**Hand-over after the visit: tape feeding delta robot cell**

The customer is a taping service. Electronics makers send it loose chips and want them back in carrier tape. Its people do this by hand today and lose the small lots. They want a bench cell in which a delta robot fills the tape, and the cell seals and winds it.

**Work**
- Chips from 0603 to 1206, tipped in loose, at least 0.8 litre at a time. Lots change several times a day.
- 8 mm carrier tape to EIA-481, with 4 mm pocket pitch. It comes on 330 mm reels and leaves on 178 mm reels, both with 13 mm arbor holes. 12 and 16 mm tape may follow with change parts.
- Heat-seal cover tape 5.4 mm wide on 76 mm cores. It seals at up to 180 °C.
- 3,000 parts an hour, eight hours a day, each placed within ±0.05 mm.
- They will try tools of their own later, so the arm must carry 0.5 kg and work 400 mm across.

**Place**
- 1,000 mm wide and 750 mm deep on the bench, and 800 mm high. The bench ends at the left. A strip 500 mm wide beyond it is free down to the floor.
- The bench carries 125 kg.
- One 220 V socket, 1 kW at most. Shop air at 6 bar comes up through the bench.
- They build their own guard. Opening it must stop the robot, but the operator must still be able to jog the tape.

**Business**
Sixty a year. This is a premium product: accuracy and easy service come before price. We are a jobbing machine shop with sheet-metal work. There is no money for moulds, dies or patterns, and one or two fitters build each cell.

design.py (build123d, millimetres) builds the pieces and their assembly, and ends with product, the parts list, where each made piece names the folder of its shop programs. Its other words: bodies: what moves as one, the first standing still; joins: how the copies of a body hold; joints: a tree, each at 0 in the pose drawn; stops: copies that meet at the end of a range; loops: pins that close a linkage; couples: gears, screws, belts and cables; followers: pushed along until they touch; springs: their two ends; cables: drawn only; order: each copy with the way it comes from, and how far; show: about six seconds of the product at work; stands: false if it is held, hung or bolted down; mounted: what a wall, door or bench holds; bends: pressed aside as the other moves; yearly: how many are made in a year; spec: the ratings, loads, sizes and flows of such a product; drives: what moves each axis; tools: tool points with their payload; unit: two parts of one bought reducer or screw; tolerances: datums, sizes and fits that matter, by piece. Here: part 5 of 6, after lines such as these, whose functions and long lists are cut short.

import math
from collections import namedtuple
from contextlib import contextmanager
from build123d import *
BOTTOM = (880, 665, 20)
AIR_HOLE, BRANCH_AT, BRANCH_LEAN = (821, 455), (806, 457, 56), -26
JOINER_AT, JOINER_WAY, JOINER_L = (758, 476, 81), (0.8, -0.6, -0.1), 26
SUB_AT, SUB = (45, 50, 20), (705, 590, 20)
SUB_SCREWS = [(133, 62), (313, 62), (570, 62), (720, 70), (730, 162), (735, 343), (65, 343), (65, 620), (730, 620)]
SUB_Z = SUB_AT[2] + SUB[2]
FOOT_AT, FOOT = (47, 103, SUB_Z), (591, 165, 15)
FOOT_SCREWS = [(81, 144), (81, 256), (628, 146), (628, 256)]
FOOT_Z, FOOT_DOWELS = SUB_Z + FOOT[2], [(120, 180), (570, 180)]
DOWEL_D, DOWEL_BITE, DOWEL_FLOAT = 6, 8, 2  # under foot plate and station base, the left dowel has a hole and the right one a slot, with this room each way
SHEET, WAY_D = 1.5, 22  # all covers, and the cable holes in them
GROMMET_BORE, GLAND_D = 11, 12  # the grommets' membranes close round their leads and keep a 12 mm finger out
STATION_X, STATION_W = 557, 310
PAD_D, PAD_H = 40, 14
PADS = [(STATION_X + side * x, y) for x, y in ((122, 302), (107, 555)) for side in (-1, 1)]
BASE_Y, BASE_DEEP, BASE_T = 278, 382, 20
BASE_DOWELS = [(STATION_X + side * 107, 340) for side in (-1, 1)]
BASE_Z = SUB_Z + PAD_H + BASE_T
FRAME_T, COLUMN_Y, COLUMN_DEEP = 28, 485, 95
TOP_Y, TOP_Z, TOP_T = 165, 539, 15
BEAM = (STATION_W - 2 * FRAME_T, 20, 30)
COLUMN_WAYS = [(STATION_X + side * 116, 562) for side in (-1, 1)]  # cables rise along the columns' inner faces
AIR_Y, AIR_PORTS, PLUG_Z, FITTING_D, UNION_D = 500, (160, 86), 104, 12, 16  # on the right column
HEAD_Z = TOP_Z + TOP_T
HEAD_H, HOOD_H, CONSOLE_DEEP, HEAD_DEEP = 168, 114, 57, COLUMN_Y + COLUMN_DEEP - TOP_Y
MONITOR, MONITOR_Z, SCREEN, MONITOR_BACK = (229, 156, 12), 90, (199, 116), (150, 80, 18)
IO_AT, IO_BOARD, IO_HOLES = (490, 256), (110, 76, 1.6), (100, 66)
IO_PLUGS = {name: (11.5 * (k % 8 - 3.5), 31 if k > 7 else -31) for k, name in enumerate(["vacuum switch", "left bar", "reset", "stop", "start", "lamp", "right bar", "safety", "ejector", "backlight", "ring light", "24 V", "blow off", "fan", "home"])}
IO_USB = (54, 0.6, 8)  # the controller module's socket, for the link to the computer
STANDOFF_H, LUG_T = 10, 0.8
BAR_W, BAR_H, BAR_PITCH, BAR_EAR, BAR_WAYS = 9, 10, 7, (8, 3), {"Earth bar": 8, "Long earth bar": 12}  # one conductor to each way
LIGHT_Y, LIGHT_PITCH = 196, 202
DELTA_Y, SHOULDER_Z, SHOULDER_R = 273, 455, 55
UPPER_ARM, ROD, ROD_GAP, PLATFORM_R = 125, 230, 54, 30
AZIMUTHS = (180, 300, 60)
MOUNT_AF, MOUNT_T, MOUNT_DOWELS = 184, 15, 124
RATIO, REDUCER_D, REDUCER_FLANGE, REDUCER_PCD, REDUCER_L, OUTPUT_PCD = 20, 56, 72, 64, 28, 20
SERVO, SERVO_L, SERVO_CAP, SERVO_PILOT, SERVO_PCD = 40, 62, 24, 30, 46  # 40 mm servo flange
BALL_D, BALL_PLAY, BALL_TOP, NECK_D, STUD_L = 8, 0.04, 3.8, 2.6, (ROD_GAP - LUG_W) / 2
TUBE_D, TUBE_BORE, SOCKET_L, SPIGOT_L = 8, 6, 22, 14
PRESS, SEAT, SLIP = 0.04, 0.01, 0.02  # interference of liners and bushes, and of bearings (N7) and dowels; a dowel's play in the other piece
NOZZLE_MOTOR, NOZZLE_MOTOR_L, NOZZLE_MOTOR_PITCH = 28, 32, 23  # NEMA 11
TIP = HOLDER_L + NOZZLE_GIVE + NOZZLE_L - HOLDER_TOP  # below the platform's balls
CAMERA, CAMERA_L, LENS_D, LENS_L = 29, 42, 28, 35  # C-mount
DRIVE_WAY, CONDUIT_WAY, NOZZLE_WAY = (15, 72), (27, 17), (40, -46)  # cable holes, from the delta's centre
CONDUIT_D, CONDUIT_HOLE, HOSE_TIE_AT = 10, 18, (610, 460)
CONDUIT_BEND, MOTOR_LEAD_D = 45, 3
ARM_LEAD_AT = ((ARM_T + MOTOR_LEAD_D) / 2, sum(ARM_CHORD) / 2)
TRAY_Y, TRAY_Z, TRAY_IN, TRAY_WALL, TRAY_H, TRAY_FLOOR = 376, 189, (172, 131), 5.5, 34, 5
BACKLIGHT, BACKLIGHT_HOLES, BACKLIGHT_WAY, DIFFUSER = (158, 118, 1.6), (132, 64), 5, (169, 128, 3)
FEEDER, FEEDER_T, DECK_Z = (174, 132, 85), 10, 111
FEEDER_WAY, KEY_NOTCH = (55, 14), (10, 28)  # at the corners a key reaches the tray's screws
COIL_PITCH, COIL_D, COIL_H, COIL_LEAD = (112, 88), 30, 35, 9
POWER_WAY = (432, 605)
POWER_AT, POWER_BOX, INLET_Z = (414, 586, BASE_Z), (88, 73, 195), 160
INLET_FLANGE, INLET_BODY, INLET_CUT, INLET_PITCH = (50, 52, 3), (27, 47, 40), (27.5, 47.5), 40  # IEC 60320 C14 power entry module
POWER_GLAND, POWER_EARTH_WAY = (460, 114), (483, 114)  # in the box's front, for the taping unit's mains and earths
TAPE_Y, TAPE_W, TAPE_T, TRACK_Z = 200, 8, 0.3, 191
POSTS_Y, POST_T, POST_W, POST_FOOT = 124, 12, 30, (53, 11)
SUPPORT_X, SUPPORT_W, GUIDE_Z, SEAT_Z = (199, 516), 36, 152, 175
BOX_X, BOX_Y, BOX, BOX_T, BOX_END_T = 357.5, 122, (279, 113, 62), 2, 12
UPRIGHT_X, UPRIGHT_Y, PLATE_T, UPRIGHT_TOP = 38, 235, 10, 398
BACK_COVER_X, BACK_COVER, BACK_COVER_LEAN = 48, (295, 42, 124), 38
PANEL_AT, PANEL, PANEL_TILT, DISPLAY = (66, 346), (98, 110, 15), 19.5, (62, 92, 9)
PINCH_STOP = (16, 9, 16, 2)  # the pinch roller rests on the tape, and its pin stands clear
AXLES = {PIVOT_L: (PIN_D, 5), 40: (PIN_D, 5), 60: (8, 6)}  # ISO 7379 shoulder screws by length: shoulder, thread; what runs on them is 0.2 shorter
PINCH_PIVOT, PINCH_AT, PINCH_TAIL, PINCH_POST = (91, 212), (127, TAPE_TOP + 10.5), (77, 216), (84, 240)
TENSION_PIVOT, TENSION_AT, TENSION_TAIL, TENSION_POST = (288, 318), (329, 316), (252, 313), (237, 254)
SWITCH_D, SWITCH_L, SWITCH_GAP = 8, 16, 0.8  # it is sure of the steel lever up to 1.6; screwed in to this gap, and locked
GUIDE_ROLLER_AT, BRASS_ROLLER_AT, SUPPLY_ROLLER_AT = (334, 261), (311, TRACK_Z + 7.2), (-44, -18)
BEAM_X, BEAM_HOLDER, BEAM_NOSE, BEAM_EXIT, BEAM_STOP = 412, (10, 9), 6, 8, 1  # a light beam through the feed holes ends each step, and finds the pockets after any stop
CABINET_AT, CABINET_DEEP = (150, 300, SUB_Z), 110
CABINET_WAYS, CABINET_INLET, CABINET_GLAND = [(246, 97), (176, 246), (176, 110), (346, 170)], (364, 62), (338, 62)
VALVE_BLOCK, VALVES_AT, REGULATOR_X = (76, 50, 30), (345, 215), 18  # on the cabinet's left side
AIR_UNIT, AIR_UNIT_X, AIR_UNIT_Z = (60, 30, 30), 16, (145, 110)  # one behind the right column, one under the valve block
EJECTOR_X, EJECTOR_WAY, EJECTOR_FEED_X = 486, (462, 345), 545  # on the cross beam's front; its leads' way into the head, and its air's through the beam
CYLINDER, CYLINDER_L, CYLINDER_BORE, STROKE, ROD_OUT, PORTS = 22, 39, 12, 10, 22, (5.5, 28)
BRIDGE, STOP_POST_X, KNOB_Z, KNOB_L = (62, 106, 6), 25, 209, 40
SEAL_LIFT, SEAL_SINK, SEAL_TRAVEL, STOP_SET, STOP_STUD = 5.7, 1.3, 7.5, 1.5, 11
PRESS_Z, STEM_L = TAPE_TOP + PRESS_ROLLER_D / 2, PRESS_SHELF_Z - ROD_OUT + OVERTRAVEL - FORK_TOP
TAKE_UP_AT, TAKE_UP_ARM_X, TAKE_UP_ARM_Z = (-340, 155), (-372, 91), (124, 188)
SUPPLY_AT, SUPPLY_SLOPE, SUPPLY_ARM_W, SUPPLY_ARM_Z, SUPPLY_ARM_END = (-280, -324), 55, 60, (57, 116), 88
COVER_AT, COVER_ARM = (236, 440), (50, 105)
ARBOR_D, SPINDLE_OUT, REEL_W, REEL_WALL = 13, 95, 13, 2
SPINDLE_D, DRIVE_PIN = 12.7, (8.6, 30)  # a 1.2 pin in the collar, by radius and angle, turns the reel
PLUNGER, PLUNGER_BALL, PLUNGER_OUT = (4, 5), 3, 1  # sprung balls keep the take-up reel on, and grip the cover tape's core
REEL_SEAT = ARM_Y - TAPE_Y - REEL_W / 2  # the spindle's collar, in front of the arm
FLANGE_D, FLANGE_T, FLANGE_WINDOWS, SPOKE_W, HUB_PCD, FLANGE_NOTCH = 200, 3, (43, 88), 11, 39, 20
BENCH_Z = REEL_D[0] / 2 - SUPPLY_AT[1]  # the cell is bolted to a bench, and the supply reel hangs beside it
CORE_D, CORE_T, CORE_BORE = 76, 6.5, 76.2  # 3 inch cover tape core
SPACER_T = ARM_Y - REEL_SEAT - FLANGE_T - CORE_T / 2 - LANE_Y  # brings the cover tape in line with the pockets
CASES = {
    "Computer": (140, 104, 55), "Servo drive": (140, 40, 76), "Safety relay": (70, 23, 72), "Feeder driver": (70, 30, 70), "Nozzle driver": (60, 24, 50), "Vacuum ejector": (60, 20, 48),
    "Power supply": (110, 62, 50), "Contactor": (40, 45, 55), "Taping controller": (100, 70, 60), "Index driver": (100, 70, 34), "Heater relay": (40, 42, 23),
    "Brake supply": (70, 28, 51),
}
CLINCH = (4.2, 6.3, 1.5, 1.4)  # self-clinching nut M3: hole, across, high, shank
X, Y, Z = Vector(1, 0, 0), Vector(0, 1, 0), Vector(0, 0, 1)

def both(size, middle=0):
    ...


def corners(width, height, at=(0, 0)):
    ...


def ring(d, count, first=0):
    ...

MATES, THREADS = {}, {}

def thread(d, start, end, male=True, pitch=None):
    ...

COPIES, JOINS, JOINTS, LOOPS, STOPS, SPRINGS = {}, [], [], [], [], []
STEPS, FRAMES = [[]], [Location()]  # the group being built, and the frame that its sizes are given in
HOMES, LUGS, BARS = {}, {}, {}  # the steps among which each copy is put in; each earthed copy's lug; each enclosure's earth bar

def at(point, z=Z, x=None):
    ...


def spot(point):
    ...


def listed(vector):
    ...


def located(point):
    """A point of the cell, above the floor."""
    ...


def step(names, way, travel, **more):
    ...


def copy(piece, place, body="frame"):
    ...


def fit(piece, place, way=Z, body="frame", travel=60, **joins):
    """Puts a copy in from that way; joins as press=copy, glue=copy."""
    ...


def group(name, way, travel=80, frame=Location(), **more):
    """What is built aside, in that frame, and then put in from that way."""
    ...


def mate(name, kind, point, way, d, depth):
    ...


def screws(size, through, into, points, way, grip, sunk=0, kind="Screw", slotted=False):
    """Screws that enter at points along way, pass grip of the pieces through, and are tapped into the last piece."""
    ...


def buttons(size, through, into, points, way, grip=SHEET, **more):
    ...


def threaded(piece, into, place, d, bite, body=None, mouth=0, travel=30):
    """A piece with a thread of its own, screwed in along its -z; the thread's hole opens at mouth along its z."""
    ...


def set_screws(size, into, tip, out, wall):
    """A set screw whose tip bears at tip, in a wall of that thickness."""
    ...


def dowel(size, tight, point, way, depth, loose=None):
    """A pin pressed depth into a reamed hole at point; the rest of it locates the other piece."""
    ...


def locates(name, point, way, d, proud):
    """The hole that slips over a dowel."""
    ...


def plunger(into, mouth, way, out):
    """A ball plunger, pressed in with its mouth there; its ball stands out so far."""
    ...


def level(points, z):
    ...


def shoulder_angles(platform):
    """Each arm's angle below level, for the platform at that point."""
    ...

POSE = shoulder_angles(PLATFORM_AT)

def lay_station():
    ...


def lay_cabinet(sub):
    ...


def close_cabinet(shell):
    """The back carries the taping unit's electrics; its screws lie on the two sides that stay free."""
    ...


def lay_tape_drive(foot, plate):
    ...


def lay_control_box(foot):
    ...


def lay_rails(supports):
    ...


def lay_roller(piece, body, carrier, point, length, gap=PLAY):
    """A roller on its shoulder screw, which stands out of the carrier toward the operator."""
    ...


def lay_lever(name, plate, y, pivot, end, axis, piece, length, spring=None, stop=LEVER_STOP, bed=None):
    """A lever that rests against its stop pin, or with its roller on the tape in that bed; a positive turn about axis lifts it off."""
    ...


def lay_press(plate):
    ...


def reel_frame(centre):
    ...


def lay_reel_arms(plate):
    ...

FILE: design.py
def lay_panel(plate):
    tilt = Rot(0, PANEL_TILT, 0) * at((0, 0, 0), -X, Z)
    with group("operator panel", -Y, frame=Pos(PANEL_AT[0], UPRIGHT_Y - PANEL[1] / 2, PANEL_AT[1]) * tilt):
        box, half = fit("Panel box", (0, 0, 0)), PANEL[2] / 2
        panel = fit("Operator panel", (16, 0, half))
        screws("M3x16", box, panel, level(corners(DISPLAY[0] - 8, 40, (16, 0)), -half), Z, PANEL[2], 4)
        plug = fit("Panel plug", at((-30, 16, 1 - half), -Z, X), -Z)
        screws("M3x25", plug, box, [(-30, y, -21 - half) for y in both(20, 16)], Z, 22, 3.5)
        points = [spot((x, PANEL[1] / 2 + PLATE_T, -2.5)) for x in (-14, 33)]
    screws("M4x20", plate, box, points, -Y, PLATE_T)


def lay_taping_unit():
    with group("taping unit", -Y, path=[[0, 0, 9], [0, -320, 0]]):
        foot, supports = fit("Foot plate", FOOT_AT), []
        for x in SUPPORT_X:
            supports.append(copy("Track support", (x, POSTS_Y, FOOT_Z)))
            dowel("4x10", foot, (x, POSTS_Y + 55, FOOT_Z), -Z, 5, supports[-1])
            step(supports[-1:], Z, 60)
            screws("M5x20", foot, supports[-1], [(x, POSTS_Y + y, SUB_Z) for y in (18, 92)], Z, FOOT[2], 5.5)
        plate, back = fit("Upright plate", (UPRIGHT_X, UPRIGHT_Y, FOOT_Z)), UPRIGHT_Y + PLATE_T
        screws("M5x20", foot, plate, [(x, UPRIGHT_Y + PLATE_T / 2, SUB_Z) for x in (60, 98, 182)], Z, FOOT[2], 5.5)
        screws("M5x20", plate, supports[0], [(SUPPORT_X[0], back, z) for z in (95, 155)], -Y, PLATE_T)
        lay_tape_drive(foot, plate)
        lay_control_box(foot)
        lay_rails(supports)
        lay_press(plate)
        lay_lever("Pinch lever", plate, UPRIGHT_Y, PINCH_PIVOT, PINCH_AT, -Y, "Pinch roller", 60, ("Pinch spring", PINCH_TAIL, PINCH_POST), PINCH_STOP, "Rear rail-1")
        lay_lever("Tension lever", plate, UPRIGHT_Y, TENSION_PIVOT, TENSION_AT, Y, "Tension roller", 40, ("Tension spring", TENSION_TAIL, TENSION_POST))
        lay_roller("Guide roller", "guide roller", plate, (GUIDE_ROLLER_AT[0], UPRIGHT_Y, GUIDE_ROLLER_AT[1]), 60)
        lay_panel(plate)
        cover = fit("Back cover", (BACK_COVER_X, UPRIGHT_Y, UPRIGHT_TOP), Y)
        buttons("M3x8", cover, plate, [(x, UPRIGHT_Y + PLATE_T / 2, UPRIGHT_TOP + SHEET) for x in (96, 290)], -Z)
        buttons("M3x8", cover, plate, [(x, back + SHEET, UPRIGHT_TOP - BACK_COVER[2] - 12) for x in (110, 300)], -Y)
        balls = lay_reel_arms(plate)
    return foot, balls

def lay_reels(balls):
    for centre, body, piece, roll, turn, more in ((TAKE_UP_AT, "take-up", "Take up reel", "Filled roll", 0, {"aside": balls}), (SUPPLY_AT, "supply reel", "Supply reel", "Carrier roll", 90, {})):
        with group(f"{body} tape", Z, 90, reel_frame(centre), **more):
            reel = fit(piece, Location((0, 0, REEL_SEAT), (0, 0, turn)), body=body)
            STEPS[-1].append({"put": [wound := copy(roll, (0, 0, REEL_SEAT), body)], "in_place": "wound"})
            JOINS.append([wound, reel, "linked"])
    with group("retainer", Z, 80, reel_frame(SUPPLY_AT) * Location((0, 0, REEL_SEAT + REEL_W), (0, 0, 44))):
        flange, hub = fit("Reel retainer", (0, 0, 0), body="supply reel"), fit("Retainer hub", (0, 0, FLANGE_T), body="supply reel")
        buttons("M3x6", hub, flange, level(ring(50, 4, 30), FLANGE_T + 3), -Z, 3)
    FRAMES.append(reel_frame(SUPPLY_AT))
    set_screws("M4x10", hub, (0, -SPINDLE_D / 2, REEL_SEAT + REEL_W + 18), -Y, 21 - SPINDLE_D / 2)
    FRAMES[-1] = reel_frame(COVER_AT) * Pos(0, 0, REEL_SEAT + SPACER_T)
    fit("Cover spacer", Location((0, 0, -SPACER_T), (0, 0, DRIVE_PIN[1])), body="cover reel", travel=90)
    with group("cover core", Z, frame=Rot(0, 0, DRIVE_PIN[1] - FLANGE_NOTCH)):
        flange, core = fit("Cover flange", (0, 0, 0), body="cover reel"), fit("Cover core", (0, 0, FLANGE_T), body="cover reel")
        screws("M3x6", core, flange, level(ring(HUB_PCD, 4, 48), FLANGE_T + CORE_T), -Z, CORE_T, 3.5)
        middle = Z * (FLANGE_T + CORE_T / 2)
        for out in (-X, X):
            mate(core, "reamed", middle + out * CORE_D / 2, -out, PLUNGER[0] - SEAT, PLUNGER[1] + 0.3)
            plunger(core, middle + out * (CORE_D / 2 - 0.3), out, (CORE_BORE - CORE_D) / 2 + 0.3)
    with group("cover tape", Z):
        tube = fit("Roll core", (0, 0, FLANGE_T), body="cover reel")
        STEPS[-1].append({"put": [wound := copy("Cover roll", (0, 0, FLANGE_T), "cover reel")], "in_place": "wound"})
        JOINS.append([wound, tube, "linked"])
    with group("cover hub", Z, frame=Location((0, 0, FLANGE_T + CORE_T), (0, 0, 40))):
        flange, hub = fit("Cover flange", (0, 0, 0), body="cover reel"), fit("Cover hub", (0, 0, FLANGE_T), body="cover reel")
        screws("M3x5", hub, flange, level(ring(HUB_PCD, 8, 3), FLANGE_T + 5), -Z, 5, 3)
    out = X.rotate(Axis.Z, -62)
    threaded("Thumb screw", hub, at(out * SPINDLE_D / 2 + Z * (2 * FLANGE_T + CORE_T + 15), out), 4, 7, mouth=(27 - SPINDLE_D) / 2)
    FRAMES.pop()
    STEPS[-1].append({"put": [copy("Carrier tape", (0, TAPE_Y, 0))], "in_place": "threaded"})


def lay_cell():
    bottom = fit("Bottom plate", (0, 0, 0))
    with group("deck", Z):
        sub = fit("Sub plate", SUB_AT)
        shell = lay_cabinet(sub)
    screws("M6x20", sub, bottom, level(SUB_SCREWS, SUB_Z), -Z, SUB[2], 10)
    for point in level(PADS, SUB_Z):
        fit("Station pad", point)
    for size, points in (("6x30", BASE_DOWELS), ("6x16", FOOT_DOWELS)):
        for point in level(points, SUB_Z):
            dowel(size, sub, point, -Z, DOWEL_BITE)
    base = lay_station()
    screws("M8x40", base, sub, level(PADS, BASE_Z), -Z, BASE_T + PAD_H, 8.5)
    foot, balls = lay_taping_unit()
    for name, point in ((base, (*BASE_DOWELS[0], BASE_Z - BASE_T)), (foot, (*FOOT_DOWELS[0], SUB_Z))):
        locates(name, point, Z, DOWEL_D, DOWEL_BITE)
    for point in level(FOOT_SCREWS, FOOT_Z):
        screws("M6x25", foot, sub, [point], -Z, FOOT[2])
    fit("Air branch", Location(BRANCH_AT, (0, BRANCH_LEAN, 0)))
    fit("Air joiner", at(JOINER_AT, JOINER_WAY))
    close_cabinet(shell)
    lay_reels(balls)


lay_cell()


def placed(piece, shape):
    return [Pos(0, 0, BENCH_Z) * c.place * shape for c in COPIES.values() if c.piece == piece]


# ================================================================ Product

ALU, STEEL, STAINLESS = "aluminium 6061-T6", "steel DC01", "stainless steel 304"
BLACK, GREY, BRIGHT = "#17191c anodised aluminium", "#62645c anodised aluminium", "aluminium"
MADE = {
    (ALU, "#9c9482 anodised aluminium"): ["Bottom plate"],
    (ALU, BLACK): ["Sub plate", "Station pad", "Station base", "Side frame", "Cross beam", "Top plate", "Delta mount", "Drive bracket", "Camera post", "Camera stand", "Feeder side", "Feeder deck", "Shaker frame", "Reel retainer", "Retainer hub", "Cover core", "Sensor clamp", "Beam holder", "Rod socket"],
    ("aluminium 7075-T6", BLACK): ["Upper arm", "Platform"],
    (ALU, GREY): [
        "Foot plate", "Track support", "Saddle", "Front rail", "Rear rail", "Shaft post", "Sensor bridge", "Upright plate", "Pinch lever", "Roller block", "Sealer anchor", "Sealer foot", "Sealer slide", "Knob nut", "Sealer bridge",
        "Press bracket", "Press fork", "Take up arm", "Supply arm", "Cover arm", "Spindle housing", "Cover flange", "Box end",
    ],
    (ALU, BRIGHT): ["End wheel", "Sprocket hub", "Tension lever", "Pinch roller", "Guide roller", "Dancer roller", "Supply roller", "Tension roller", "Cover hub", "Spindle collar"],
    (ALU, "#b4b6a4 anodised aluminium"): ["Panel box"],
    (STEEL, "#1f2630 paint"): ["Left cheek", "Right cheek", "Head front", "Head hood"],
    (STEEL, "black paint"): ["Feeder cover", "Hopper stand", "Hopper shroud", "Power box", "Power panel", "Hose bracket"],
    (STEEL, "#434c60 paint"): ["Box front", "Box top", "Box back", "Return channel"],
    (STEEL, "#62645c paint"): ["Back cover", "Belt guard", "Arm duct", "Motor hood"],
    (STEEL, "#b9bdac paint"): ["Cabinet", "Cabinet back"],
    (STAINLESS, "stainless steel"): ["Hopper trough", "Hopper gate", "Hopper back", "Lock plate", "Long strip", "Short strip", "Sprocket", "Tape slope", "Tape shelf", "Sensor strip", "Cover spacer", "Shoe spring"],
    (STAINLESS, "blackened steel"): ["Hopper chute", "Gate slide", "Tape keeper"],
    ("mild steel S235", "nickel"): ["Dancer lever"],  # steel, for its inductive switch
    ("stainless steel 303", "stainless steel"): ["Sprocket shaft", "Wheel shaft", "Reel spindle", "Nozzle", "Stop post", "Shoe pin", "Press stem"],
    ("alloy steel 42CrMo4", "nickel"): ["Ball stud"],  # bar as sold, quenched and tempered
    ("tool steel O1", "ground steel"): ["Sealing blade"],
    ("brass C360", "brass"): ["Brass roller", "Heater block", "Nozzle holder"],
    ("acetal (POM)", "translucent white plastic"): ["Tray"],
    ("acetal (POM)", "white plastic"): ["Ball liner", "Ball cup"],
    ("acetal (POM)", "black plastic"): ["Ball lid"],
    ("acetal (POM)", "#4a5868 plastic"): ["Press roller"],
    ("acrylic", "white plastic"): ["Diffuser"],
    ("PPS-GF40", "#5a4630 plastic"): ["Insulator"],  # plate, for a lasting 230 C
    ("spring steel", "blackened steel"): ["Tray spring", "Pinch spring", "Tension spring", "Nozzle spring", "Lift spring", "Cup spring"],
    ("FR4", "green"): ["IO board", "Backlight board"],
}
SERVO_UNIT = "AC servo motor 40 mm, 100 W, 0.32 N m, 3000 rpm, with 24 V brake and 17-bit absolute encoder"
REDUCER_UNIT = f"flat planetary reducer 56 mm, {RATIO}:1, 3 arcmin, with crossed roller output bearing"
NOZZLE_UNIT = "hollow-shaft stepper motor NEMA 11, 28 x 32, 0.06 N m, with rotary air fitting"
INDEX_UNIT = "closed-loop stepper motor NEMA 23, 56 x 54, 1.2 N m, with encoder"
COIL_UNIT = "voice coil actuator 30 mm, 24 V, 8 N, coil centred by a spider"
PLUNGER_UNIT = "press-fit ball plunger 4 x 5, 3 to 6 N"
CYLINDER_UNIT = f"free-mount air cylinder {CYLINDER_BORE} x {STROKE}, double-acting"
TAKE_UP_UNIT = "flat gear motor 24 V 6 W, 30 rpm, 0.6 N m"
WIDTH_UNIT, SEAL_UNIT = "wide miniature profile rail 22 and carriage", "miniature profile rail 12 and carriage"
MONITOR_UNIT, GAUGE_UNIT = "panel monitor 9 inch, 24 V 10 W", "digital vacuum switch 30 x 30, 24 V"
CONTROLLER_UNIT = "panel temperature controller 48 x 48, 230 V, 12 V output for SSR, two alarm relays"
# piece: what is bought, material, finish, grams
BOUGHT = {
    "Servo case": (SERVO_UNIT, "aluminium", "#22252a paint", 120), "Servo cap": (SERVO_UNIT, "plastic", "#22252a plastic", 20), "Servo stator": (SERVO_UNIT, "laminated steel", "copper", 160),
    "Servo rotor": (SERVO_UNIT, "steel", "ground steel", 80), "Servo bearing": (SERVO_UNIT, "bearing steel", "ground steel", 4), "Servo brake": (SERVO_UNIT, "steel", "zinc steel", 95), "Servo encoder": (SERVO_UNIT, "plastic", "green plastic", 15),
    "Reducer housing": (REDUCER_UNIT, "steel", "#1c1f24 paint", 280), "Reducer bearing": (REDUCER_UNIT, "bearing steel", "ground steel", 52), "Reducer output": (REDUCER_UNIT, "steel", "ground steel", 120), "Reducer sun": (REDUCER_UNIT, "steel", "ground steel", 12),
    "Cable clip": ("screw-on cable clip for 4 mm", "nylon", "white plastic", 1), "Buffer": ("steel stop pin 12 x 30, M8, with a polyurethane sleeve", "steel", "black rubber", 23), "Rod tube": ("carbon fibre tube 8 x 6, cut to 186", "carbon fibre", "black plastic", 6.5),
    "Nozzle motor": (NOZZLE_UNIT, "steel", "black paint", 100), "Nozzle shaft": (NOZZLE_UNIT, "steel", "ground steel", 22), "Home sensor": ("photoelectric sensor 24 V, miniature", "plastic", "black plastic", 2),
    "Top camera": ("industrial camera 12 megapixel, 1.1 inch, 24 V 3 W, with 12 mm C-mount lens", "aluminium", "black paint", 130), "Bottom camera": ("industrial camera 5 megapixel, 24 V 3 W, with C-mount lens", "aluminium", "black paint", 125),
    "Ring light": ("red LED ring light 24 V 2 W", "aluminium", "#ffb0a8, lit", 25), "Light bar": ("LED bar light 24 V 2 W", "aluminium", "#6a4a48 paint", 16),
    "Coil stator": (COIL_UNIT, "steel", "zinc steel", 150), "Voice coil": (COIL_UNIT, "copper", "copper", 40), "Hopper vibrator": ("linear feeder drive 24 V 10 W", "steel", "black paint", 1100),  # its top and the hopper swing 0.3 on leaf springs
    "Air branch": ("push-in Y fitting for 8 mm tube", "plastic", "white plastic", 12), "Air joiner": ("push-in straight union for 8 mm tube", "plastic", "white plastic", 5), "Earth lug": ("ring terminal M4, for 1.5 mm2", "copper", "tin", 1),
    "Lock washer": ("toothed lock washer M4", "spring steel", "zinc steel", 0.2), "Grommet": ("rubber membrane grommet 22 for 1.5 sheet", "rubber", "black rubber", 1), "Wide grommet": ("rubber membrane grommet 22 for 2 sheet", "rubber", "black rubber", 1),
    "Hose grommet": ("rubber grommet 6, bore 4, for 1.5 sheet", "rubber", "black rubber", 0.2), "Fibre grommet": ("rubber grommet 6, bore 4, for 2 sheet", "rubber", "black rubber", 0.2),
    "Conduit gland": ("ribbed rubber push-in gland 18, for 10 mm conduit", "rubber", "black rubber", 2),
    "Cable bush": ("ribbed rubber push-in cable bush 22", "rubber", "black rubber", 2), "Loom tie": ("cable tie on a self-adhesive base 19 x 19", "nylon", "black plastic", 1),
    "Conduit tie": ("cable tie 2.5 x 140", "nylon", "black plastic", 0.3), "Lead tie": ("cable tie 2.5 x 80", "nylon", "black plastic", 0.2), "Arm tie": ("cable tie 2.5 x 100", "nylon", "black plastic", 0.2),
    "Clinch nut": ("self-clinching nut M3, for sheet from 1.4", "steel", "zinc steel", 0.4), "Weld stud": ("earthing weld stud M4 x 10, with a flange of 9", "steel", "copper", 1),
    **{piece: (f"brass earth terminal bar, {ways} ways for 1.5 to 6 mm2", "brass", "brass", 5 * ways) for piece, ways in BAR_WAYS.items()},
    "Mains gland": ("cable gland M12 x 1, for 3 to 6 mm cable", "nylon", "grey plastic", 4), "Lead clamp": ("cushioned P-clip 8 mm, M3", "stainless steel", "stainless steel", 3),
    "Ball plunger": (PLUNGER_UNIT, "stainless steel", "stainless steel", 0.3), "Plunger ball": (PLUNGER_UNIT, "stainless steel", "stainless steel", 0.1),
    "Dancer switch": ("flush inductive proximity switch M8 x 1, 16 long, range 2 mm, 24 V, with three-core cable at its side", "stainless steel", "stainless steel", 4),
    "Switch nut": ("thin nut M8 x 1", "brass", "nickel", 2), "Brake supply": ("enclosed power supply 230 V to 24 V 25 W", "aluminium", "aluminium", 150),
    "Air bulkhead": ("reducing bulkhead union M16 x 1, push-in for 8 and 6 mm tube", "brass", "black plastic", 28), "Signal plug": ("circular connector M12 x 1, with plug, for the guard's interlock", "plastic", "black plastic", 22),
    "Mains breaker": ("surface circuit breaker 230 V 6 A, two poles, with terminal cover", "plastic", "white plastic", 90), "Mains inlet": ("panel mains inlet IEC C14, 230 V 10 A, with switch, fuse and filter, for a cut-out of 27.5 x 47.5", "plastic", "black plastic", 75),
    "Monitor": (MONITOR_UNIT, "plastic", "#232a33 plastic", 620), "Screen": (MONITOR_UNIT, "glass", "#c4d0cc, lit", 60),
    "Vacuum gauge": (GAUGE_UNIT, "plastic", "white plastic", 40), "Gauge display": (GAUGE_UNIT, "acrylic", "#6f96b8, lit", 0.4), "Gauge clamp": ("panel clip 26 x 26", "plastic", "grey plastic", 1),
    "USB port": ("USB panel socket with cap, M24", "plastic", "black plastic", 20), "Signal lamp": ("signal lamp 22 mm, green LED, 24 V", "plastic", "#b8ffb0, lit", 20),
    "Push button": ("metal push button 16 mm, 24 V, 2 changeover contacts", "stainless steel", "stainless steel", 18), "Stop button": ("mushroom-head stop button 22 mm, latching, 2 NC contacts, 24 V", "plastic", "red plastic", 50),
    **{f"Panel nut M{d}": (f"panel nut M{d} x 1", "brass", "nickel", round(d / 7, 1)) for d in (GLAND_D, 16, 22, 24)},
    "Head handle": ("small bow handle, 33 between its M3 holes", "plastic", "white plastic", 4), "Fan": ("axial fan 60 x 60 x 15, 24 V 2 W", "plastic", "black plastic", 35), "Standoff": ("hexagon standoff M3 x 10, male and female", "brass", "brass", 2),
    "Computer": ("fanless vision and motion computer with EtherCAT, 24 V 35 W", "aluminium", "black paint", 950), "Servo drive": ("servo drive 230 V 100 W, EtherCAT, with safe torque off", "plastic", "grey plastic", 620),
    "Safety relay": ("two-channel safety relay 24 V, with separate circuits for emergency stop and guard, each with instant outputs and outputs delayed 0.5 s", "plastic", "yellow plastic", 150), "Contactor": ("contactor 230 V 9 A, 24 V coil", "plastic", "grey plastic", 180),
    "Feeder driver": ("five-channel voice coil driver 24 V 2 A", "aluminium", "black paint", 170), "Nozzle driver": ("stepper driver 24 V 1 A", "aluminium", "black paint", 80),
    "Vacuum ejector": ("vacuum ejector with filter and silencer, and 24 V valves for suction and blow-off", "plastic", "black plastic", 90), "Power supply": ("enclosed power supply 230 V to 24 V 150 W", "aluminium", "aluminium", 450),
    "Taping controller": ("compact PLC 24 V 5 W, 16 inputs, 16 outputs", "plastic", "grey plastic", 300), "Index driver": ("closed-loop stepper driver 24 V 3 A, with separate logic supply", "aluminium", "black paint", 260),
    "Air unit": ("air service unit for 6 mm tube: lockable shut-off and dump valve, 5 um filter, regulator and gauge", "aluminium", "black paint", 190),
    "Valve block": ("manifold with two spring-return 5/2 solenoid valves 24 V, each with its own regulator and gauge, and an exhaust silencer", "aluminium", "aluminium", 330), "Heater relay": ("solid state relay 230 V 10 A, control 3 to 32 V", "plastic", "black plastic", 70),
    "Width guide": (WIDTH_UNIT, "bearing steel", "ground steel", 100), "Width carriage": (WIDTH_UNIT, "bearing steel", "ground steel", 70), "Carriage seal": (WIDTH_UNIT, "plastic", "#b0242c plastic", 1),
    "Seal guide": (SEAL_UNIT, "bearing steel", "ground steel", 38), "Seal carriage": (SEAL_UNIT, "bearing steel", "ground steel", 34),
    "Index motor": (INDEX_UNIT, "steel", "#55585a paint", 600), "Index rotor": (INDEX_UNIT, "steel", "ground steel", 160),
    "Motor pulley": ("timing pulley HTD 3M, 20 teeth, 9 mm belt, bore 6.35", "aluminium", "aluminium", 11), "Shaft pulley": ("timing pulley HTD 3M, 40 teeth, 9 mm belt, bore 8", "aluminium", "aluminium", 47),
    "Index belt": ("timing belt HTD 3M, 9 wide, endless, 231 long, 77 teeth", "rubber", "black rubber", 4.5),
    "Temperature controller": (CONTROLLER_UNIT, "plastic", "black plastic", 115), "Controller display": (CONTROLLER_UNIT, "acrylic", "#e8f0e0, lit", 0.2), "Controller clamp": ("panel clip 45 x 45", "plastic", "grey plastic", 3),
    "Fibre head": ("fibre optic sensor head M4", "stainless steel", "stainless steel", 3), "Pocket amplifier": ("fibre amplifier 24 V", "plastic", "black plastic", 25), "Height amplifier": ("fibre amplifier 24 V, with display", "plastic", "#e0b040 plastic", 25),
    "Lens head": ("coaxial fibre optic sensor head with focusing lens 5 x 22, spot 0.4 at 7 mm", "aluminium", "black paint", 2), "Beam head": ("through-beam fibre optic sensor head M4, right-angled", "stainless steel", "stainless steel", 2.5),
    "Hole amplifier": ("fibre amplifier 24 V", "plastic", "black plastic", 25), "Tape end sensor": ("photoelectric sensor 24 V, diffuse", "plastic", "#e8c030 plastic", 12),
    "Operator panel": ("touch panel 3.5 inch, 24 V 3 W", "aluminium", "aluminium", 110), "Panel plug": ("D-sub connector, 9 poles", "plastic", "#3478c8 plastic", 14),
    "Cylinder body": (CYLINDER_UNIT, "aluminium", "aluminium", 42), "Cylinder rod": (CYLINDER_UNIT, "stainless steel", "stainless steel", 14), "Air elbow": ("push-in flow control elbow M5, 4 mm tube", "brass", "nickel", 7),
    "Blade knob": (f"knurled screw M4 x {KNOB_L}", "stainless steel", "stainless steel", 15), "Thumb screw": ("thumb screw M4 x 14", "steel", "black plastic", 5), "Drag plunger": ("spring plunger M6 x 16 with acetal tip, 28 N", "steel", "blackened steel", 3),
    "Cartridge heater": ("cartridge heater 6.5 x 40, 230 V 100 W, with earth lead and thermocouple", "stainless steel", "stainless steel", 7),
    "Thermal fuse": ("one-shot thermal fuse 216 C, holds 200 C, 250 V 10 A, in an insulating sleeve 5 x 25", "ceramic", "white paint", 2),
    **{f"Shoulder screw {d}x{n}": (f"shoulder screw {d} x {n}, M{size}, thread cut back to 7, grade 12.9, nickel plated", "steel", "nickel", round(d * d * (n + 18) / 162, 1)) for n, (d, size) in AXLES.items()},
    "Short spring post": ("spring anchor post 5 x 7, M3", "steel", "zinc steel", 1.2), "Long spring post": ("spring anchor post 5 x 15, M3", "steel", "zinc steel", 2.4),
    "Take up motor": (TAKE_UP_UNIT, "steel", "zinc steel", 210), "Take up shaft": (TAKE_UP_UNIT, "steel", "ground steel", 9), "Slip clutch": ("magnetic slip clutch 0.2 N m, bore 12, input shaft 6", "steel", "blackened steel", 60),  # the motor's half slips against the spindle's
    "Shaft coupling": ("Oldham coupling 16 x 18, bores 6, 0.7 N m, for 1 mm and 3 degrees of misalignment", "aluminium", "aluminium", 7),
    "Take up reel": ("tape reel 178 for 8 mm tape, EIA-481", "polystyrene", "#232c6c plastic", 70), "Supply reel": ("tape reel 330 for 8 mm tape, EIA-481", "polystyrene", "#283c70 plastic", 330),
    "Filled roll": ("filled carrier tape 8 mm, wound", "polystyrene", "black plastic", 45), "Carrier roll": ("empty carrier tape 8 mm, wound", "polystyrene", "black plastic", 40),
    "Carrier tape": ("carrier tape 8 mm, EIA-481", "polystyrene", "black plastic", 6), "Cover roll": ("heat-seal cover tape 5.4 mm, wound", "PET", "#b8c0bc plastic", 135), "Roll core": ("cover tape core 76 x 98", "polystyrene", "#2a2e34 plastic", 16),
}
STANDARD = {"Screw": "ISO4762", "Button screw": "ISO7380", "Set screw": "ISO4026", "Dowel": "ISO2338", "Nut": "ISO4032"}
MALE = {
    "Ball stud": [thread(4, (0, 0, -STUD_L - 1.5), (0, 0, -STUD_L - 8))], "Buffer": [thread(8, (0, 0, 0), (0, 0, -10))], "Standoff": [thread(3, (0, 0, 0), (0, 0, -6)), thread(3, (0, 0, STANDOFF_H), (0, 0, 3), False)],
    "Press stem": [thread(4, (0, 0, -1.5), (0, 0, -6)), thread(3, (0, 0, STEM_L + 1.2), (0, 0, STEM_L + 6))], "Stop post": [thread(4, (0, 0, 0), (0, 0, STOP_STUD))],
    "Beam head": [thread(4, (0, 0, 0), (0, 0, -BEAM_NOSE))], "Dancer switch": [thread(SWITCH_D, (0, 0, 0), (0, 0, -SWITCH_L), pitch=1)], "Switch nut": [thread(SWITCH_D, (0, 0, 0), (0, 0, 3), False, 1)],
    "Air elbow": [thread(5, (0, 0, 0), (0, 0, -3.5))], "Fibre head": [thread(4, (0, 0, 0), (0, 0, -9))],
    "Blade knob": [thread(4, (0, 0, KNOB_L), (0, 0, 0))], "Thumb screw": [thread(4, (0, 0, 14), (0, 0, 0))], "Drag plunger": [thread(6, (0, 0, 0), (0, 0, -14))],
    **{f"Shoulder screw {d}x{n}": [thread(size, (0, 0, 0), (0, 0, -7))] for n, (d, size) in AXLES.items()}, **{f"{size} spring post": [thread(3, (0, 0, 0), (0, 0, -6))] for size in ("Short", "Long")},
    **{piece: [thread(d, (0, 0, 0), (0, 0, -12), pitch=1)] for piece, d in (("Push button", 16), ("Signal lamp", 22), ("Stop button", 22), ("USB port", 24))},
    **{piece: [thread(d, (0, 0, 0), (0, 0, -length))] for piece, d, length in (("Air bulkhead", UNION_D, FRAME_T), ("Signal plug", FITTING_D, FRAME_T), ("Mains gland", GLAND_D, 8))},
    "Clinch nut": [thread(3, (0, 0, -CLINCH[3]), (0, 0, CLINCH[2]), False)], "Weld stud": [thread(4, (0, 0, 1), (0, 0, 10))],
    **{f"Panel nut M{d}": [thread(d, (0, 0, 0), (0, 0, 3), False, 1)] for d in (GLAND_D, 16, 22, 24)},
}


def describe(piece):
    kind, _, size = piece.rpartition(" ")
    if kind == "Insert":
        return {"bought": f"INSERT {size}", "finish": "brass"}
    if kind in STANDARD:
        return {"bought": f"{STANDARD[kind]} {size}", "finish": "blackened steel" if size[:2] in ("M5", "M8") else "stainless steel"}
    if piece.startswith("Bearing"):
        return {"bought": f"BEARING {piece.split()[1]}"}
    if piece in BOUGHT:
        entry = dict(zip(("bought", "material", "finish", "grams"), BOUGHT[piece]))
    else:
        material, finish = next(key for key, names in MADE.items() if piece in names)
        entry = {"folder": piece.lower().replace(" ", "_"), "material": material, "finish": finish}
    if piece == "Carrier tape":
        entry.update(prop=True, flexible=True)
    threads = MALE.get(piece, []) + THREADS.get(piece, [])
    return {**entry, "threads": threads} if threads else entry


def pick_and_place(x, y, z):
    """The shoulders' moves that bring the nozzle's tip there."""
    return {f"shoulder {k}": round(a - b, 2) for k, (a, b) in enumerate(zip(shoulder_angles(Vector(x, y, z + TIP)), POSE), 1)}


# ================================================================ Cables and tubes
# 230 V, 6 A: inlet with fuse and filter > breaker > both power supplies, temperature controllers and heaters; and > the head's contactor > servo drives and brake supply.
# 24 V, 6 A, station: computer, monitor, cameras and IO board; through the safety relay, the feeder driver and the nozzle driver.
# 24 V, 1.1 A, brakes: brake supply > the brake input of each servo drive, 0.3 A each. It fails with the head's contactor, which sets the brakes.
# 24 V, 6 A, taping unit: taping controller, touch panel, the index driver's logic and encoder, dancer switch, tape end sensor and fibre amplifiers, always;
# through the cabinet's contactor, the index driver's motor supply, and the taping controller's outputs for the valves and the take-up motor.
# Shoulder motors (2.8 A peak) and their brakes: servo drives 1 to 3, by the power cables; their encoders: the same drives, by the encoder cables.
# Nozzle motor (0.7 A): nozzle driver, along arm 2. Home sensor: IO board, in the conduit. Voice coils, each on its own channel, and hopper: feeder driver.
# Buttons, vacuum switch, lamp, lights, fan, suction and blow-off valves: IO board, on the computer's USB. Index motor (3 A) and its encoder: index driver.
# Take-up motor: taping controller, while the dancer switch sees slack; its clutch only limits the pull.
# Heaters (100 W each): the temperature controller's alarm contact, open from 195 C or with a broken thermocouple > solid state relay, which that controller
# switches > thermal fuse in the block > heater > neutral. The controllers' second alarm contacts tell the taping controller.
# The console's stop button is a cycle stop, read by the IO board: the step and the placing are finished, and everything stays powered.
# Mushroom button: the safety relay has all drives brake, and 0.5 s later drops both contactors and the servo drives' safe torque off. The guard plug does so
# for the station alone, so that the tape can be jogged from the touch panel, and at once cuts the sealer's valve, which lifts the blades.
# The reset button arms it again.
# Earth: inlet > bar in the power box > a 4 mm2 wire each to the bars in the head, the cabinet and the control box. Each cover, plate, box end, power supply,
# servo drive and heater has its own wire to its bar, inside its enclosure.
# Air, 6 bar: through the bench to the branch, then through a shut-off valve and filter each to the ejector and to the valve block, whose regulators give the sealer
# 3.5 to 6 bar and the press roller 1.2.

CABLES = []
LEAD, MAINS, EARTH, HOSE, BLUE = "black rubber", "grey rubber", "#9ab82a rubber", "white plastic", "#2a56b8 plastic"
STRANDS = [(0, 0), (1, 0), (0, 1), (-1, 1), (-1, 0), (0, -1), (1, -1)]  # places side by side in a loom
EARTH_LINK = 4  # outside diameter of a 4 mm2 wire
LOFT_Z, DUCT_Y, CABINET_Y = HEAD_Z + HOOD_H - 20, UPRIGHT_Y + 27, CABINET_AT[1] + 22  # where the wiring runs


def port(name, point, way, lead=14):
    """A cable's end on a copy, and a point one lead further out."""
    _, place, body = COPIES[name]
    return [(body, (place * Pos(p)).position) for p in (Vector(point), Vector(point) + way * lead)]


def terminal(name, along):
    _, width, height = CASES[COPIES[name].piece]
    return port(name, (along, 6.5 - width / 2, height), Z, 10)


def lug(piece, lead=10, number=1):
    return port(LUGS[f"{piece}-{number}"], (0, 16, 2), Y, lead)


def bar_way(enclosure, way):
    ways = BAR_WAYS[COPIES[BARS[enclosure]].piece]
    return port(BARS[enclosure], ((way - (ways - 1) / 2) * BAR_PITCH, 0, BAR_H - 2), Z, 11)


def io_plug(name):
    return port("IO board-1", (*IO_PLUGS[name], IO_BOARD[2]), Z)


def fixed(*points, strand=0, body="frame"):
    a, b = STRANDS[strand]
    return [(body, Vector(p) + Vector(a, b, a + b) * 3) for p in points]


def carried(name, *points):
    """Points in a copy's own coordinates."""
    return [port(name, p, Z)[0] for p in points]


def cable(d, finish, start, way, end, radius=0):
    """A cable from start to end, round corners of that radius, or of three and a half diameters."""
    stations = [*start, *way, *end[::-1]]
    stations = [stations[0], *(b for a, b, c in zip(stations, stations[1:], stations[2:]) if (b[1] - a[1]).get_angle(c[1] - b[1]) > 0.5 or a[0] != c[0]), stations[-1]]
    runs = [b[1] - a[1] for a, b in zip(stations, stations[1:])]
    room = [run.length * (0.9 if k in (0, len(runs) - 1) else 0.5) for k, run in enumerate(runs)]
    through = [(*stations[0], runs[0])]
    for k, (body, corner) in enumerate(stations[1:-1]):
        back = min(max((radius or 3.5 * d) * math.tan(math.radians(runs[k].get_angle(runs[k + 1])) / 2), 2), room[k], room[k + 1])
        for point, run in ((corner - runs[k].normalized() * back, runs[k]), (corner + runs[k + 1].normalized() * back, runs[k + 1])):
            if (point - through[-1][1]).length > 1:
                through.append((body, point, run))
    through.append((*stations[-1], runs[-1]))
    CABLES.append({"d": d, "finish": finish, "through": [[body, located(point), listed(run.normalized())] for body, point, run in through]})


def in_head(d, finish, start, end, way=()):
    """From a terminal in the head, under the hood, and down to the end or to the way that leads there."""
    a, b = start[-1][1], (way or end[::-1])[0][1]
    z = b.Z if abs(b.Z - LOFT_Z) < 14 and abs(b.Z - end[0][1].Z) < 0.1 else LOFT_Z + 2.5 * (len(CABLES) % 5)
    cable(d, finish, start, [*fixed(*[(p.X, p.Y, z) for p in (a, b) if abs(p.Z - z) > 0.1]), *way], end)


def in_cabinet(d, finish, start, way, end, radius=0):
    """To a terminal in the cabinet, along its front wall."""
    y = CABINET_Y + 3 * (len(CABLES) % 4)
    a, b = (way or start)[-1][1], end[-1][1]
    cable(d, finish, start, [*way, *fixed((a.X, y, a.Z), (b.X, y, b.Z))], end, radius)


def column(right, *points, strand=0):
    """Down through the top plate and along a column."""
    x, y = COLUMN_WAYS[right]
    x += 3 if right else -3
    return fixed((x, y, HEAD_Z + 20), (x, y, points[0][2]), *points, strand=strand)


def ejector(along, strand=0):
    """From one of its ports, along the top plate's underside and up into the head."""
    return [*terminal("Vacuum ejector-1", along), *fixed(*[(*EJECTOR_WAY, z) for z in (TOP_Z - BEAM[2], HEAD_Z + 24)], strand=strand)]


def wire_delta():
    def hole(place, strand):
        centre = Vector(STATION_X, DELTA_Y) + Vector(*place)
        return fixed(centre + Z * (HEAD_Z + 16), centre + Z * (TOP_Z - MOUNT_T - 10), strand=strand)

    for k, azimuth in enumerate(AZIMUTHS, 1):
        way, drive = Vector(*DRIVE_WAY).rotate(Axis.Z, azimuth), f"Servo drive-{k}"
        in_head(4.5, LEAD, terminal(drive, -55), port(f"Servo case-{k}", (8, SERVO / 2 + 7, 49), X, 26), hole(way, 3))
        in_head(4, LEAD, terminal(drive, -38), port(f"Servo cap-{k}", (7, SERVO / 2 + 4, SERVO_L + 10), X, 30), hole(way, 6))
    in_head(4, LEAD, terminal("Computer-1", -56), port("Top camera-1", (0, -5, -CAMERA_L - 6), -Z), hole(way, 5))
    x, y = STATION_X + CONDUIT_WAY[0], DELTA_Y + CONDUIT_WAY[1]
    wrist, beside = COPIES["Rod tube-2"].place * Pos(0, 0, 190), (TUBE_D + CONDUIT_D) / 2
    hang = [*fixed((x, y, HEAD_Z + 6), (x, y, 500), (x + 6, y + 6, 400), (x - 6, y + 30, 322)), *carried("Conduit tie-1", (beside, 0, 36), (beside, 0, -8))]
    cable(CONDUIT_D, LEAD, hang[:1], hang[1:-1], hang[-1:], CONDUIT_BEND)  # corrugated conduit
    along = [*hang[:-1], *carried("Conduit tie-1", (beside, 0, -32), (beside + 22, 18, -28))]
    for d, start, end, last in ((4, ejector(10), port("Nozzle motor-1", (-18, 0, NOZZLE_MOTOR_L + 11), -X, 34), carried("Conduit tie-1", (beside + 10, 24, 60))), (2.5, io_plug("home"), port("Home sensor-1", (0, 6.5, -5), Y, 14), [("rod 1b", wrist.position + (-6, -14, -10)), *carried("Platform-1", (-40, 2, -10), (-6, 22, -10))])):
        a = start[-1][1]
        cable(d, LEAD, start, [*fixed((a.X, a.Y, LOFT_Z), (x, y, LOFT_Z)), *along, *last], end, CONDUIT_BEND)
    clip = carried("Cable clip-1", (-14, -8, 56), (7, -4, 30), (7, -4, -24), (-20, -8, -40), (-5, -12, -66))  # the loop under it is the shoulder's slack
    arm = [*carried("Arm tie-1", *[(*ARM_LEAD_AT, z) for z in (-18, 5)]), *carried("Upper arm-2", (UPPER_ARM + 4, 14, 32), (UPPER_ARM + 28, 0, -4))]
    rod = [point for k, z in ((1, -15), (2, 12)) for point in carried(f"Lead tie-{k}", ((TUBE_D + MOTOR_LEAD_D) / 2, 0, z))]
    bow = carried("Lead tie-2", (2, 44, 56))  # the wrist's slack
    in_head(MOTOR_LEAD_D, LEAD, terminal("Nozzle driver-1", 14), port("Nozzle motor-1", (NOZZLE_MOTOR / 2 + 7, 0, 23), X, 22), [*hole(NOZZLE_WAY, 0), *clip, *arm, *rod, *bow])

def wire_head():
    computer, relay, contactor = "Computer-1", "Safety relay-1", "Contactor-1"
    for k, (mains, bus) in enumerate([(terminal(contactor, 9), terminal(computer, 20)), *[(terminal(f"Servo drive-{n}", 58), terminal(f"Servo drive-{n}", 4)) for n in (1, 2)]], 1):
        in_head(4.5, MAINS, mains, terminal(f"Servo drive-{k}", 46))
        in_head(4, "green rubber", bus, terminal(f"Servo drive-{k}", -8))
        in_head(2.5, LEAD, terminal(relay, 10 + 5 * k), terminal(f"Servo drive-{k}", 24))
        in_head(2.5, LEAD, terminal("Brake supply-1", 8 * k), terminal(f"Servo drive-{k}", 34))
    in_head(4, MAINS, terminal(contactor, 12), terminal("Brake supply-1", -22))
    for way, piece in enumerate(("Left cheek", "Head front", "Head hood", "Top plate", "Right cheek"), 1):
        in_head(2.5, EARTH, bar_way("head", way), lug(piece))
    for way, end in enumerate([*[terminal(f"Servo drive-{k}", 62) for k in (1, 2, 3)], terminal("Brake supply-1", -14)], 7):
        in_head(2.5, EARTH, bar_way("head", way), end)
    for d, start, end in (
        (4.5, terminal(computer, -46), port("Monitor-1", (-30, -25, -MONITOR_BACK[2]), -Z)), (4, terminal(computer, -36), port("USB port-1", (0, 0, -22), -Z)),
        (3.5, terminal(computer, -26), port("IO board-1", IO_USB, X, 22)), (3, terminal(computer, -18), io_plug("24 V")), (3, terminal(computer, -10), terminal(relay, -25)),
        (3, terminal(computer, -2), terminal("Feeder driver-1", -24)), (3, terminal(computer, 6), terminal("Nozzle driver-1", -18)),
        (3, terminal(relay, -19), terminal("Feeder driver-1", 24)), (3, terminal(relay, -13), terminal("Nozzle driver-1", -6)), (2.5, terminal(relay, -7), terminal(contactor, -9)), (2.5, terminal(relay, -2), io_plug("safety")),
        (3.5, terminal(relay, 3), port("Stop button-1", (0, 0, -20), -Z, 8)), (2.5, io_plug("fan"), port("Fan-1", (-30, 20, 7), -X)), (2.5, io_plug("ejector"), ejector(-16, 3)),
        (2.5, io_plug("blow off"), ejector(-8, 4)), (3, terminal(relay, -28), port("Push button-1", (-4, 0, -30), -Z, 18)),
        (2.5, io_plug("lamp"), port("Signal lamp-1", (0, 0, -32), -Z)), (2.5, io_plug("vacuum switch"), port("Vacuum gauge-1", (6, -6, -26), -Z)),
        *[(2.5, io_plug(name), port(f"Push button-{k}", (0, 0, -30), -Z, 3 + 4 * k)) for k, name in enumerate(("reset", "stop", "start"), 1)],
    ):
        in_head(d, LEAD, start, end)
    in_head(4, LEAD, ejector(2, 6), port("Vacuum gauge-1", (-3, 4, -26), -Z))
    for k, (name, x) in enumerate(zip(("left bar", "right bar"), both(LIGHT_PITCH, STATION_X)), 1):
        in_head(2.5, LEAD, io_plug(name), port(f"Light bar-{k}", (0, 0, 0), Z, 30))


def wire_station():
    x, y, _ = POWER_AT
    line, load = (port("Mains breaker-1", (0, z, 0), -Z) for z in (12, -12))
    supply = [port("Power supply-1", (along, -20, CASES["Power supply"][2] - 3), Y, 30) for along in (-30, 30, 42)]
    tabs = -INLET_BODY[2] - 8
    cable(5, MAINS, port("Mains inlet-1", (7, -15.5, tabs), -Z, 8), [], line)
    cable(2.5, EARTH, port("Mains inlet-1", (0, -11.5, tabs), -Z, 8), [], bar_way("power box", 4))
    cable(2.5, EARTH, bar_way("power box", 3), [], supply[2])
    for way, piece in ((5, "Power panel"), (6, "Power box")):
        cable(2.5, EARTH, bar_way("power box", way), [], lug(piece))
    cable(4.5, MAINS, load, [], supply[1])
    out = [(x + 24, y + 2, 490), (POWER_WAY[0] - 4, POWER_WAY[1], 440)]
    in_head(5, MAINS, terminal("Contactor-1", 0), load, column(0, *out, (*POWER_WAY, 200), strand=1))
    in_head(4.5, LEAD, terminal("Computer-1", 56), supply[0], column(0, *out, (*POWER_WAY, 130), strand=4))
    in_head(EARTH_LINK, EARTH, bar_way("head", 0), bar_way("power box", 7), column(0, *out, (*POWER_WAY, 256), strand=2))
    rear = TRAY_Y + FEEDER[1] / 2
    low = BASE_Z + FEEDER_WAY[1]
    feeder = [(438, 470, 106), (470, rear + 16, low), (STATION_X - FEEDER_WAY[0], rear + 16, low), (STATION_X - FEEDER_WAY[0], rear - 24, low)]
    for k in (1, 2, 3, 4):
        in_head(2.5, LEAD, terminal("Feeder driver-1", 6 * k - 18), port(f"Coil stator-{k}", (COIL_LEAD, 0, 0), -Z, 22), column(0, *feeder[:3], (STATION_X - FEEDER_WAY[0], rear - 6, low), strand=k))
    rise = [(STATION_X, TRAY_Y, low), (STATION_X, TRAY_Y, DECK_Z + 10)]
    in_head(2.5, LEAD, io_plug("backlight"), port("Backlight board-1", (-14, 0, BACKLIGHT[2] + 3), X, 14), [*column(0, *feeder, *rise), *carried("Backlight board-1", (0, 0, -10))])
    ahead = [(STATION_X + FEEDER_WAY[0], rear - 100, low), (STATION_X + FEEDER_WAY[0], rear - 156, low)]
    in_head(4, LEAD, terminal("Computer-1", 44), port("Bottom camera-1", (0, -5, -CAMERA_L - 6), -Z, 18), column(0, *feeder, *ahead, strand=5))
    in_head(2.5, LEAD, io_plug("ring light"), port("Ring light-1", (16.5, 0, 2), X), [*column(0, *feeder, *ahead, strand=6), *fixed((676, 284, 108), (684, 282, 136), (604, 278, 168))])
    in_head(2.5, LEAD, terminal("Feeder driver-1", 14), port("Hopper vibrator-1", (-18, 0, 32), -X, 20), column(0, (440, 579, 150), (516, 579, 150), strand=2))
    in_head(3, LEAD, terminal("Safety relay-1", 9), port("Signal plug-1", (0, 0, -FRAME_T), -Z), column(1, (674, 530, PLUG_Z + 30), strand=3))
    inlet = [(438, 470, 112), (CABINET_INLET[0] + 14, 456, 112), (CABINET_INLET[0], 450, CABINET_INLET[1]), (CABINET_INLET[0], CABINET_Y, CABINET_INLET[1])]
    gland = [(CABINET_GLAND[0], 456, 112), (CABINET_GLAND[0], 452, CABINET_GLAND[1]), (CABINET_GLAND[0], CABINET_Y, CABINET_GLAND[1])]
    for d, finish, start, end, strand in ((2.5, LEAD, terminal("Safety relay-1", -22), terminal("Contactor-2", -12), 3), (4, "green rubber", terminal("Computer-1", 32), terminal("Taping controller-1", 38), 6)):
        last = end[-1][1]
        in_head(d, finish, start, end, [*column(0, *inlet, strand=strand), *fixed((last.X, CABINET_Y, last.Z))])
    mains, earths = ([(u, y + 18, v), (u, y - 46, v), inlet[0]] for u, v in (POWER_GLAND, POWER_EARTH_WAY))
    in_cabinet(5, MAINS, load, fixed(*mains, *gland[:2]), terminal("Power supply-2", -40), 11)
    in_cabinet(EARTH_LINK, EARTH, bar_way("power box", 1), fixed(*earths, *inlet[1:3]), bar_way("cabinet", 7))
    u, v = CABINET_WAYS[0]
    cable(EARTH_LINK, EARTH, bar_way("power box", 2), fixed(*earths, *inlet[1:], (u, CABINET_Y, v), (u, BOX_Y + BOX[1] - 22, v), strand=5), bar_way("control box", 0))
    in_cabinet(2.5, EARTH, bar_way("cabinet", 5), [], terminal("Power supply-2", -46))
    cable(2.5, EARTH, bar_way("cabinet", 2), [], lug("Cabinet"))
    cable(2.5, EARTH, bar_way("cabinet", 1), [], lug("Cabinet back"))
    # Air
    upper, lower = (port(f"Air bulkhead-{k}", (0, 0, -8), Z, lead) for k, lead in ((1, 30), (2, 22)))
    cable(8, BLUE, fixed((*AIR_HOLE, 0), (*AIR_HOLE, BOTTOM[2] + 4)), [], port("Air branch-1", (0, 0, -22), -Z, 4))
    left, right = (port("Air branch-1", Vector(0.35 * lean, 0, 1).normalized() * 22 - Z * 4, Vector(0.35 * lean, 0, 1).normalized(), 16) for lean in (-1, 1))
    cable(8, BLUE, upper, fixed((792, AIR_Y - 6, AIR_PORTS[0])), right, 45)
    cable(8, BLUE, lower, [], port("Air joiner-1", (0, 0, -1), -Z, 24), 45)
    cable(8, BLUE, port("Air joiner-1", (0, 0, 1), Z, 16), [], left, 45)
    upper, lower = (port(f"Air bulkhead-{k}", (0, 0, 8 - FRAME_T), -Z, 26) for k in (1, 2))
    inlets, outlets = ([port(f"Air unit-{k}", point, way, 20) for k in (1, 2)] for point, way in (((-AIR_UNIT_X, 0, AIR_UNIT[2]), Z), ((AIR_UNIT[0] / 2, 0, AIR_UNIT[2] / 2), X)))
    cable(6, BLUE, lower, fixed((660, 458, 82), (520, 464, 82), (450, 452, 104), (378, 464, 122), (inlets[0][1][1].X, 440, AIR_UNIT_Z[1])), inlets[0])
    cable(6, BLUE, outlets[0], fixed(outlets[0][1][1] + Z * 50), port("Valve block-1", (REGULATOR_X + 10, -VALVE_BLOCK[1] / 2, VALVE_BLOCK[2] / 2), -Y, 20))
    cable(6, "black plastic", upper, fixed((634, 540, AIR_PORTS[0]), (634, inlets[1][1][1].Y, AIR_UNIT_Z[0])), inlets[1])
    (u, v), feed = COLUMN_WAYS[1], port("Vacuum ejector-1", (20, -3.5, CASES["Vacuum ejector"][2]), Z, 22)
    z = TOP_Z - BEAM[2] / 2
    cable(6, "black plastic", outlets[1], fixed((u - 20, v, AIR_UNIT_Z[0] + 5), (u, v, 190), (u, v, 470), (u - 50, v - 24, z), (EJECTOR_FEED_X, v - 24, z), (EJECTOR_FEED_X, feed[1][1].Y, z)), feed)
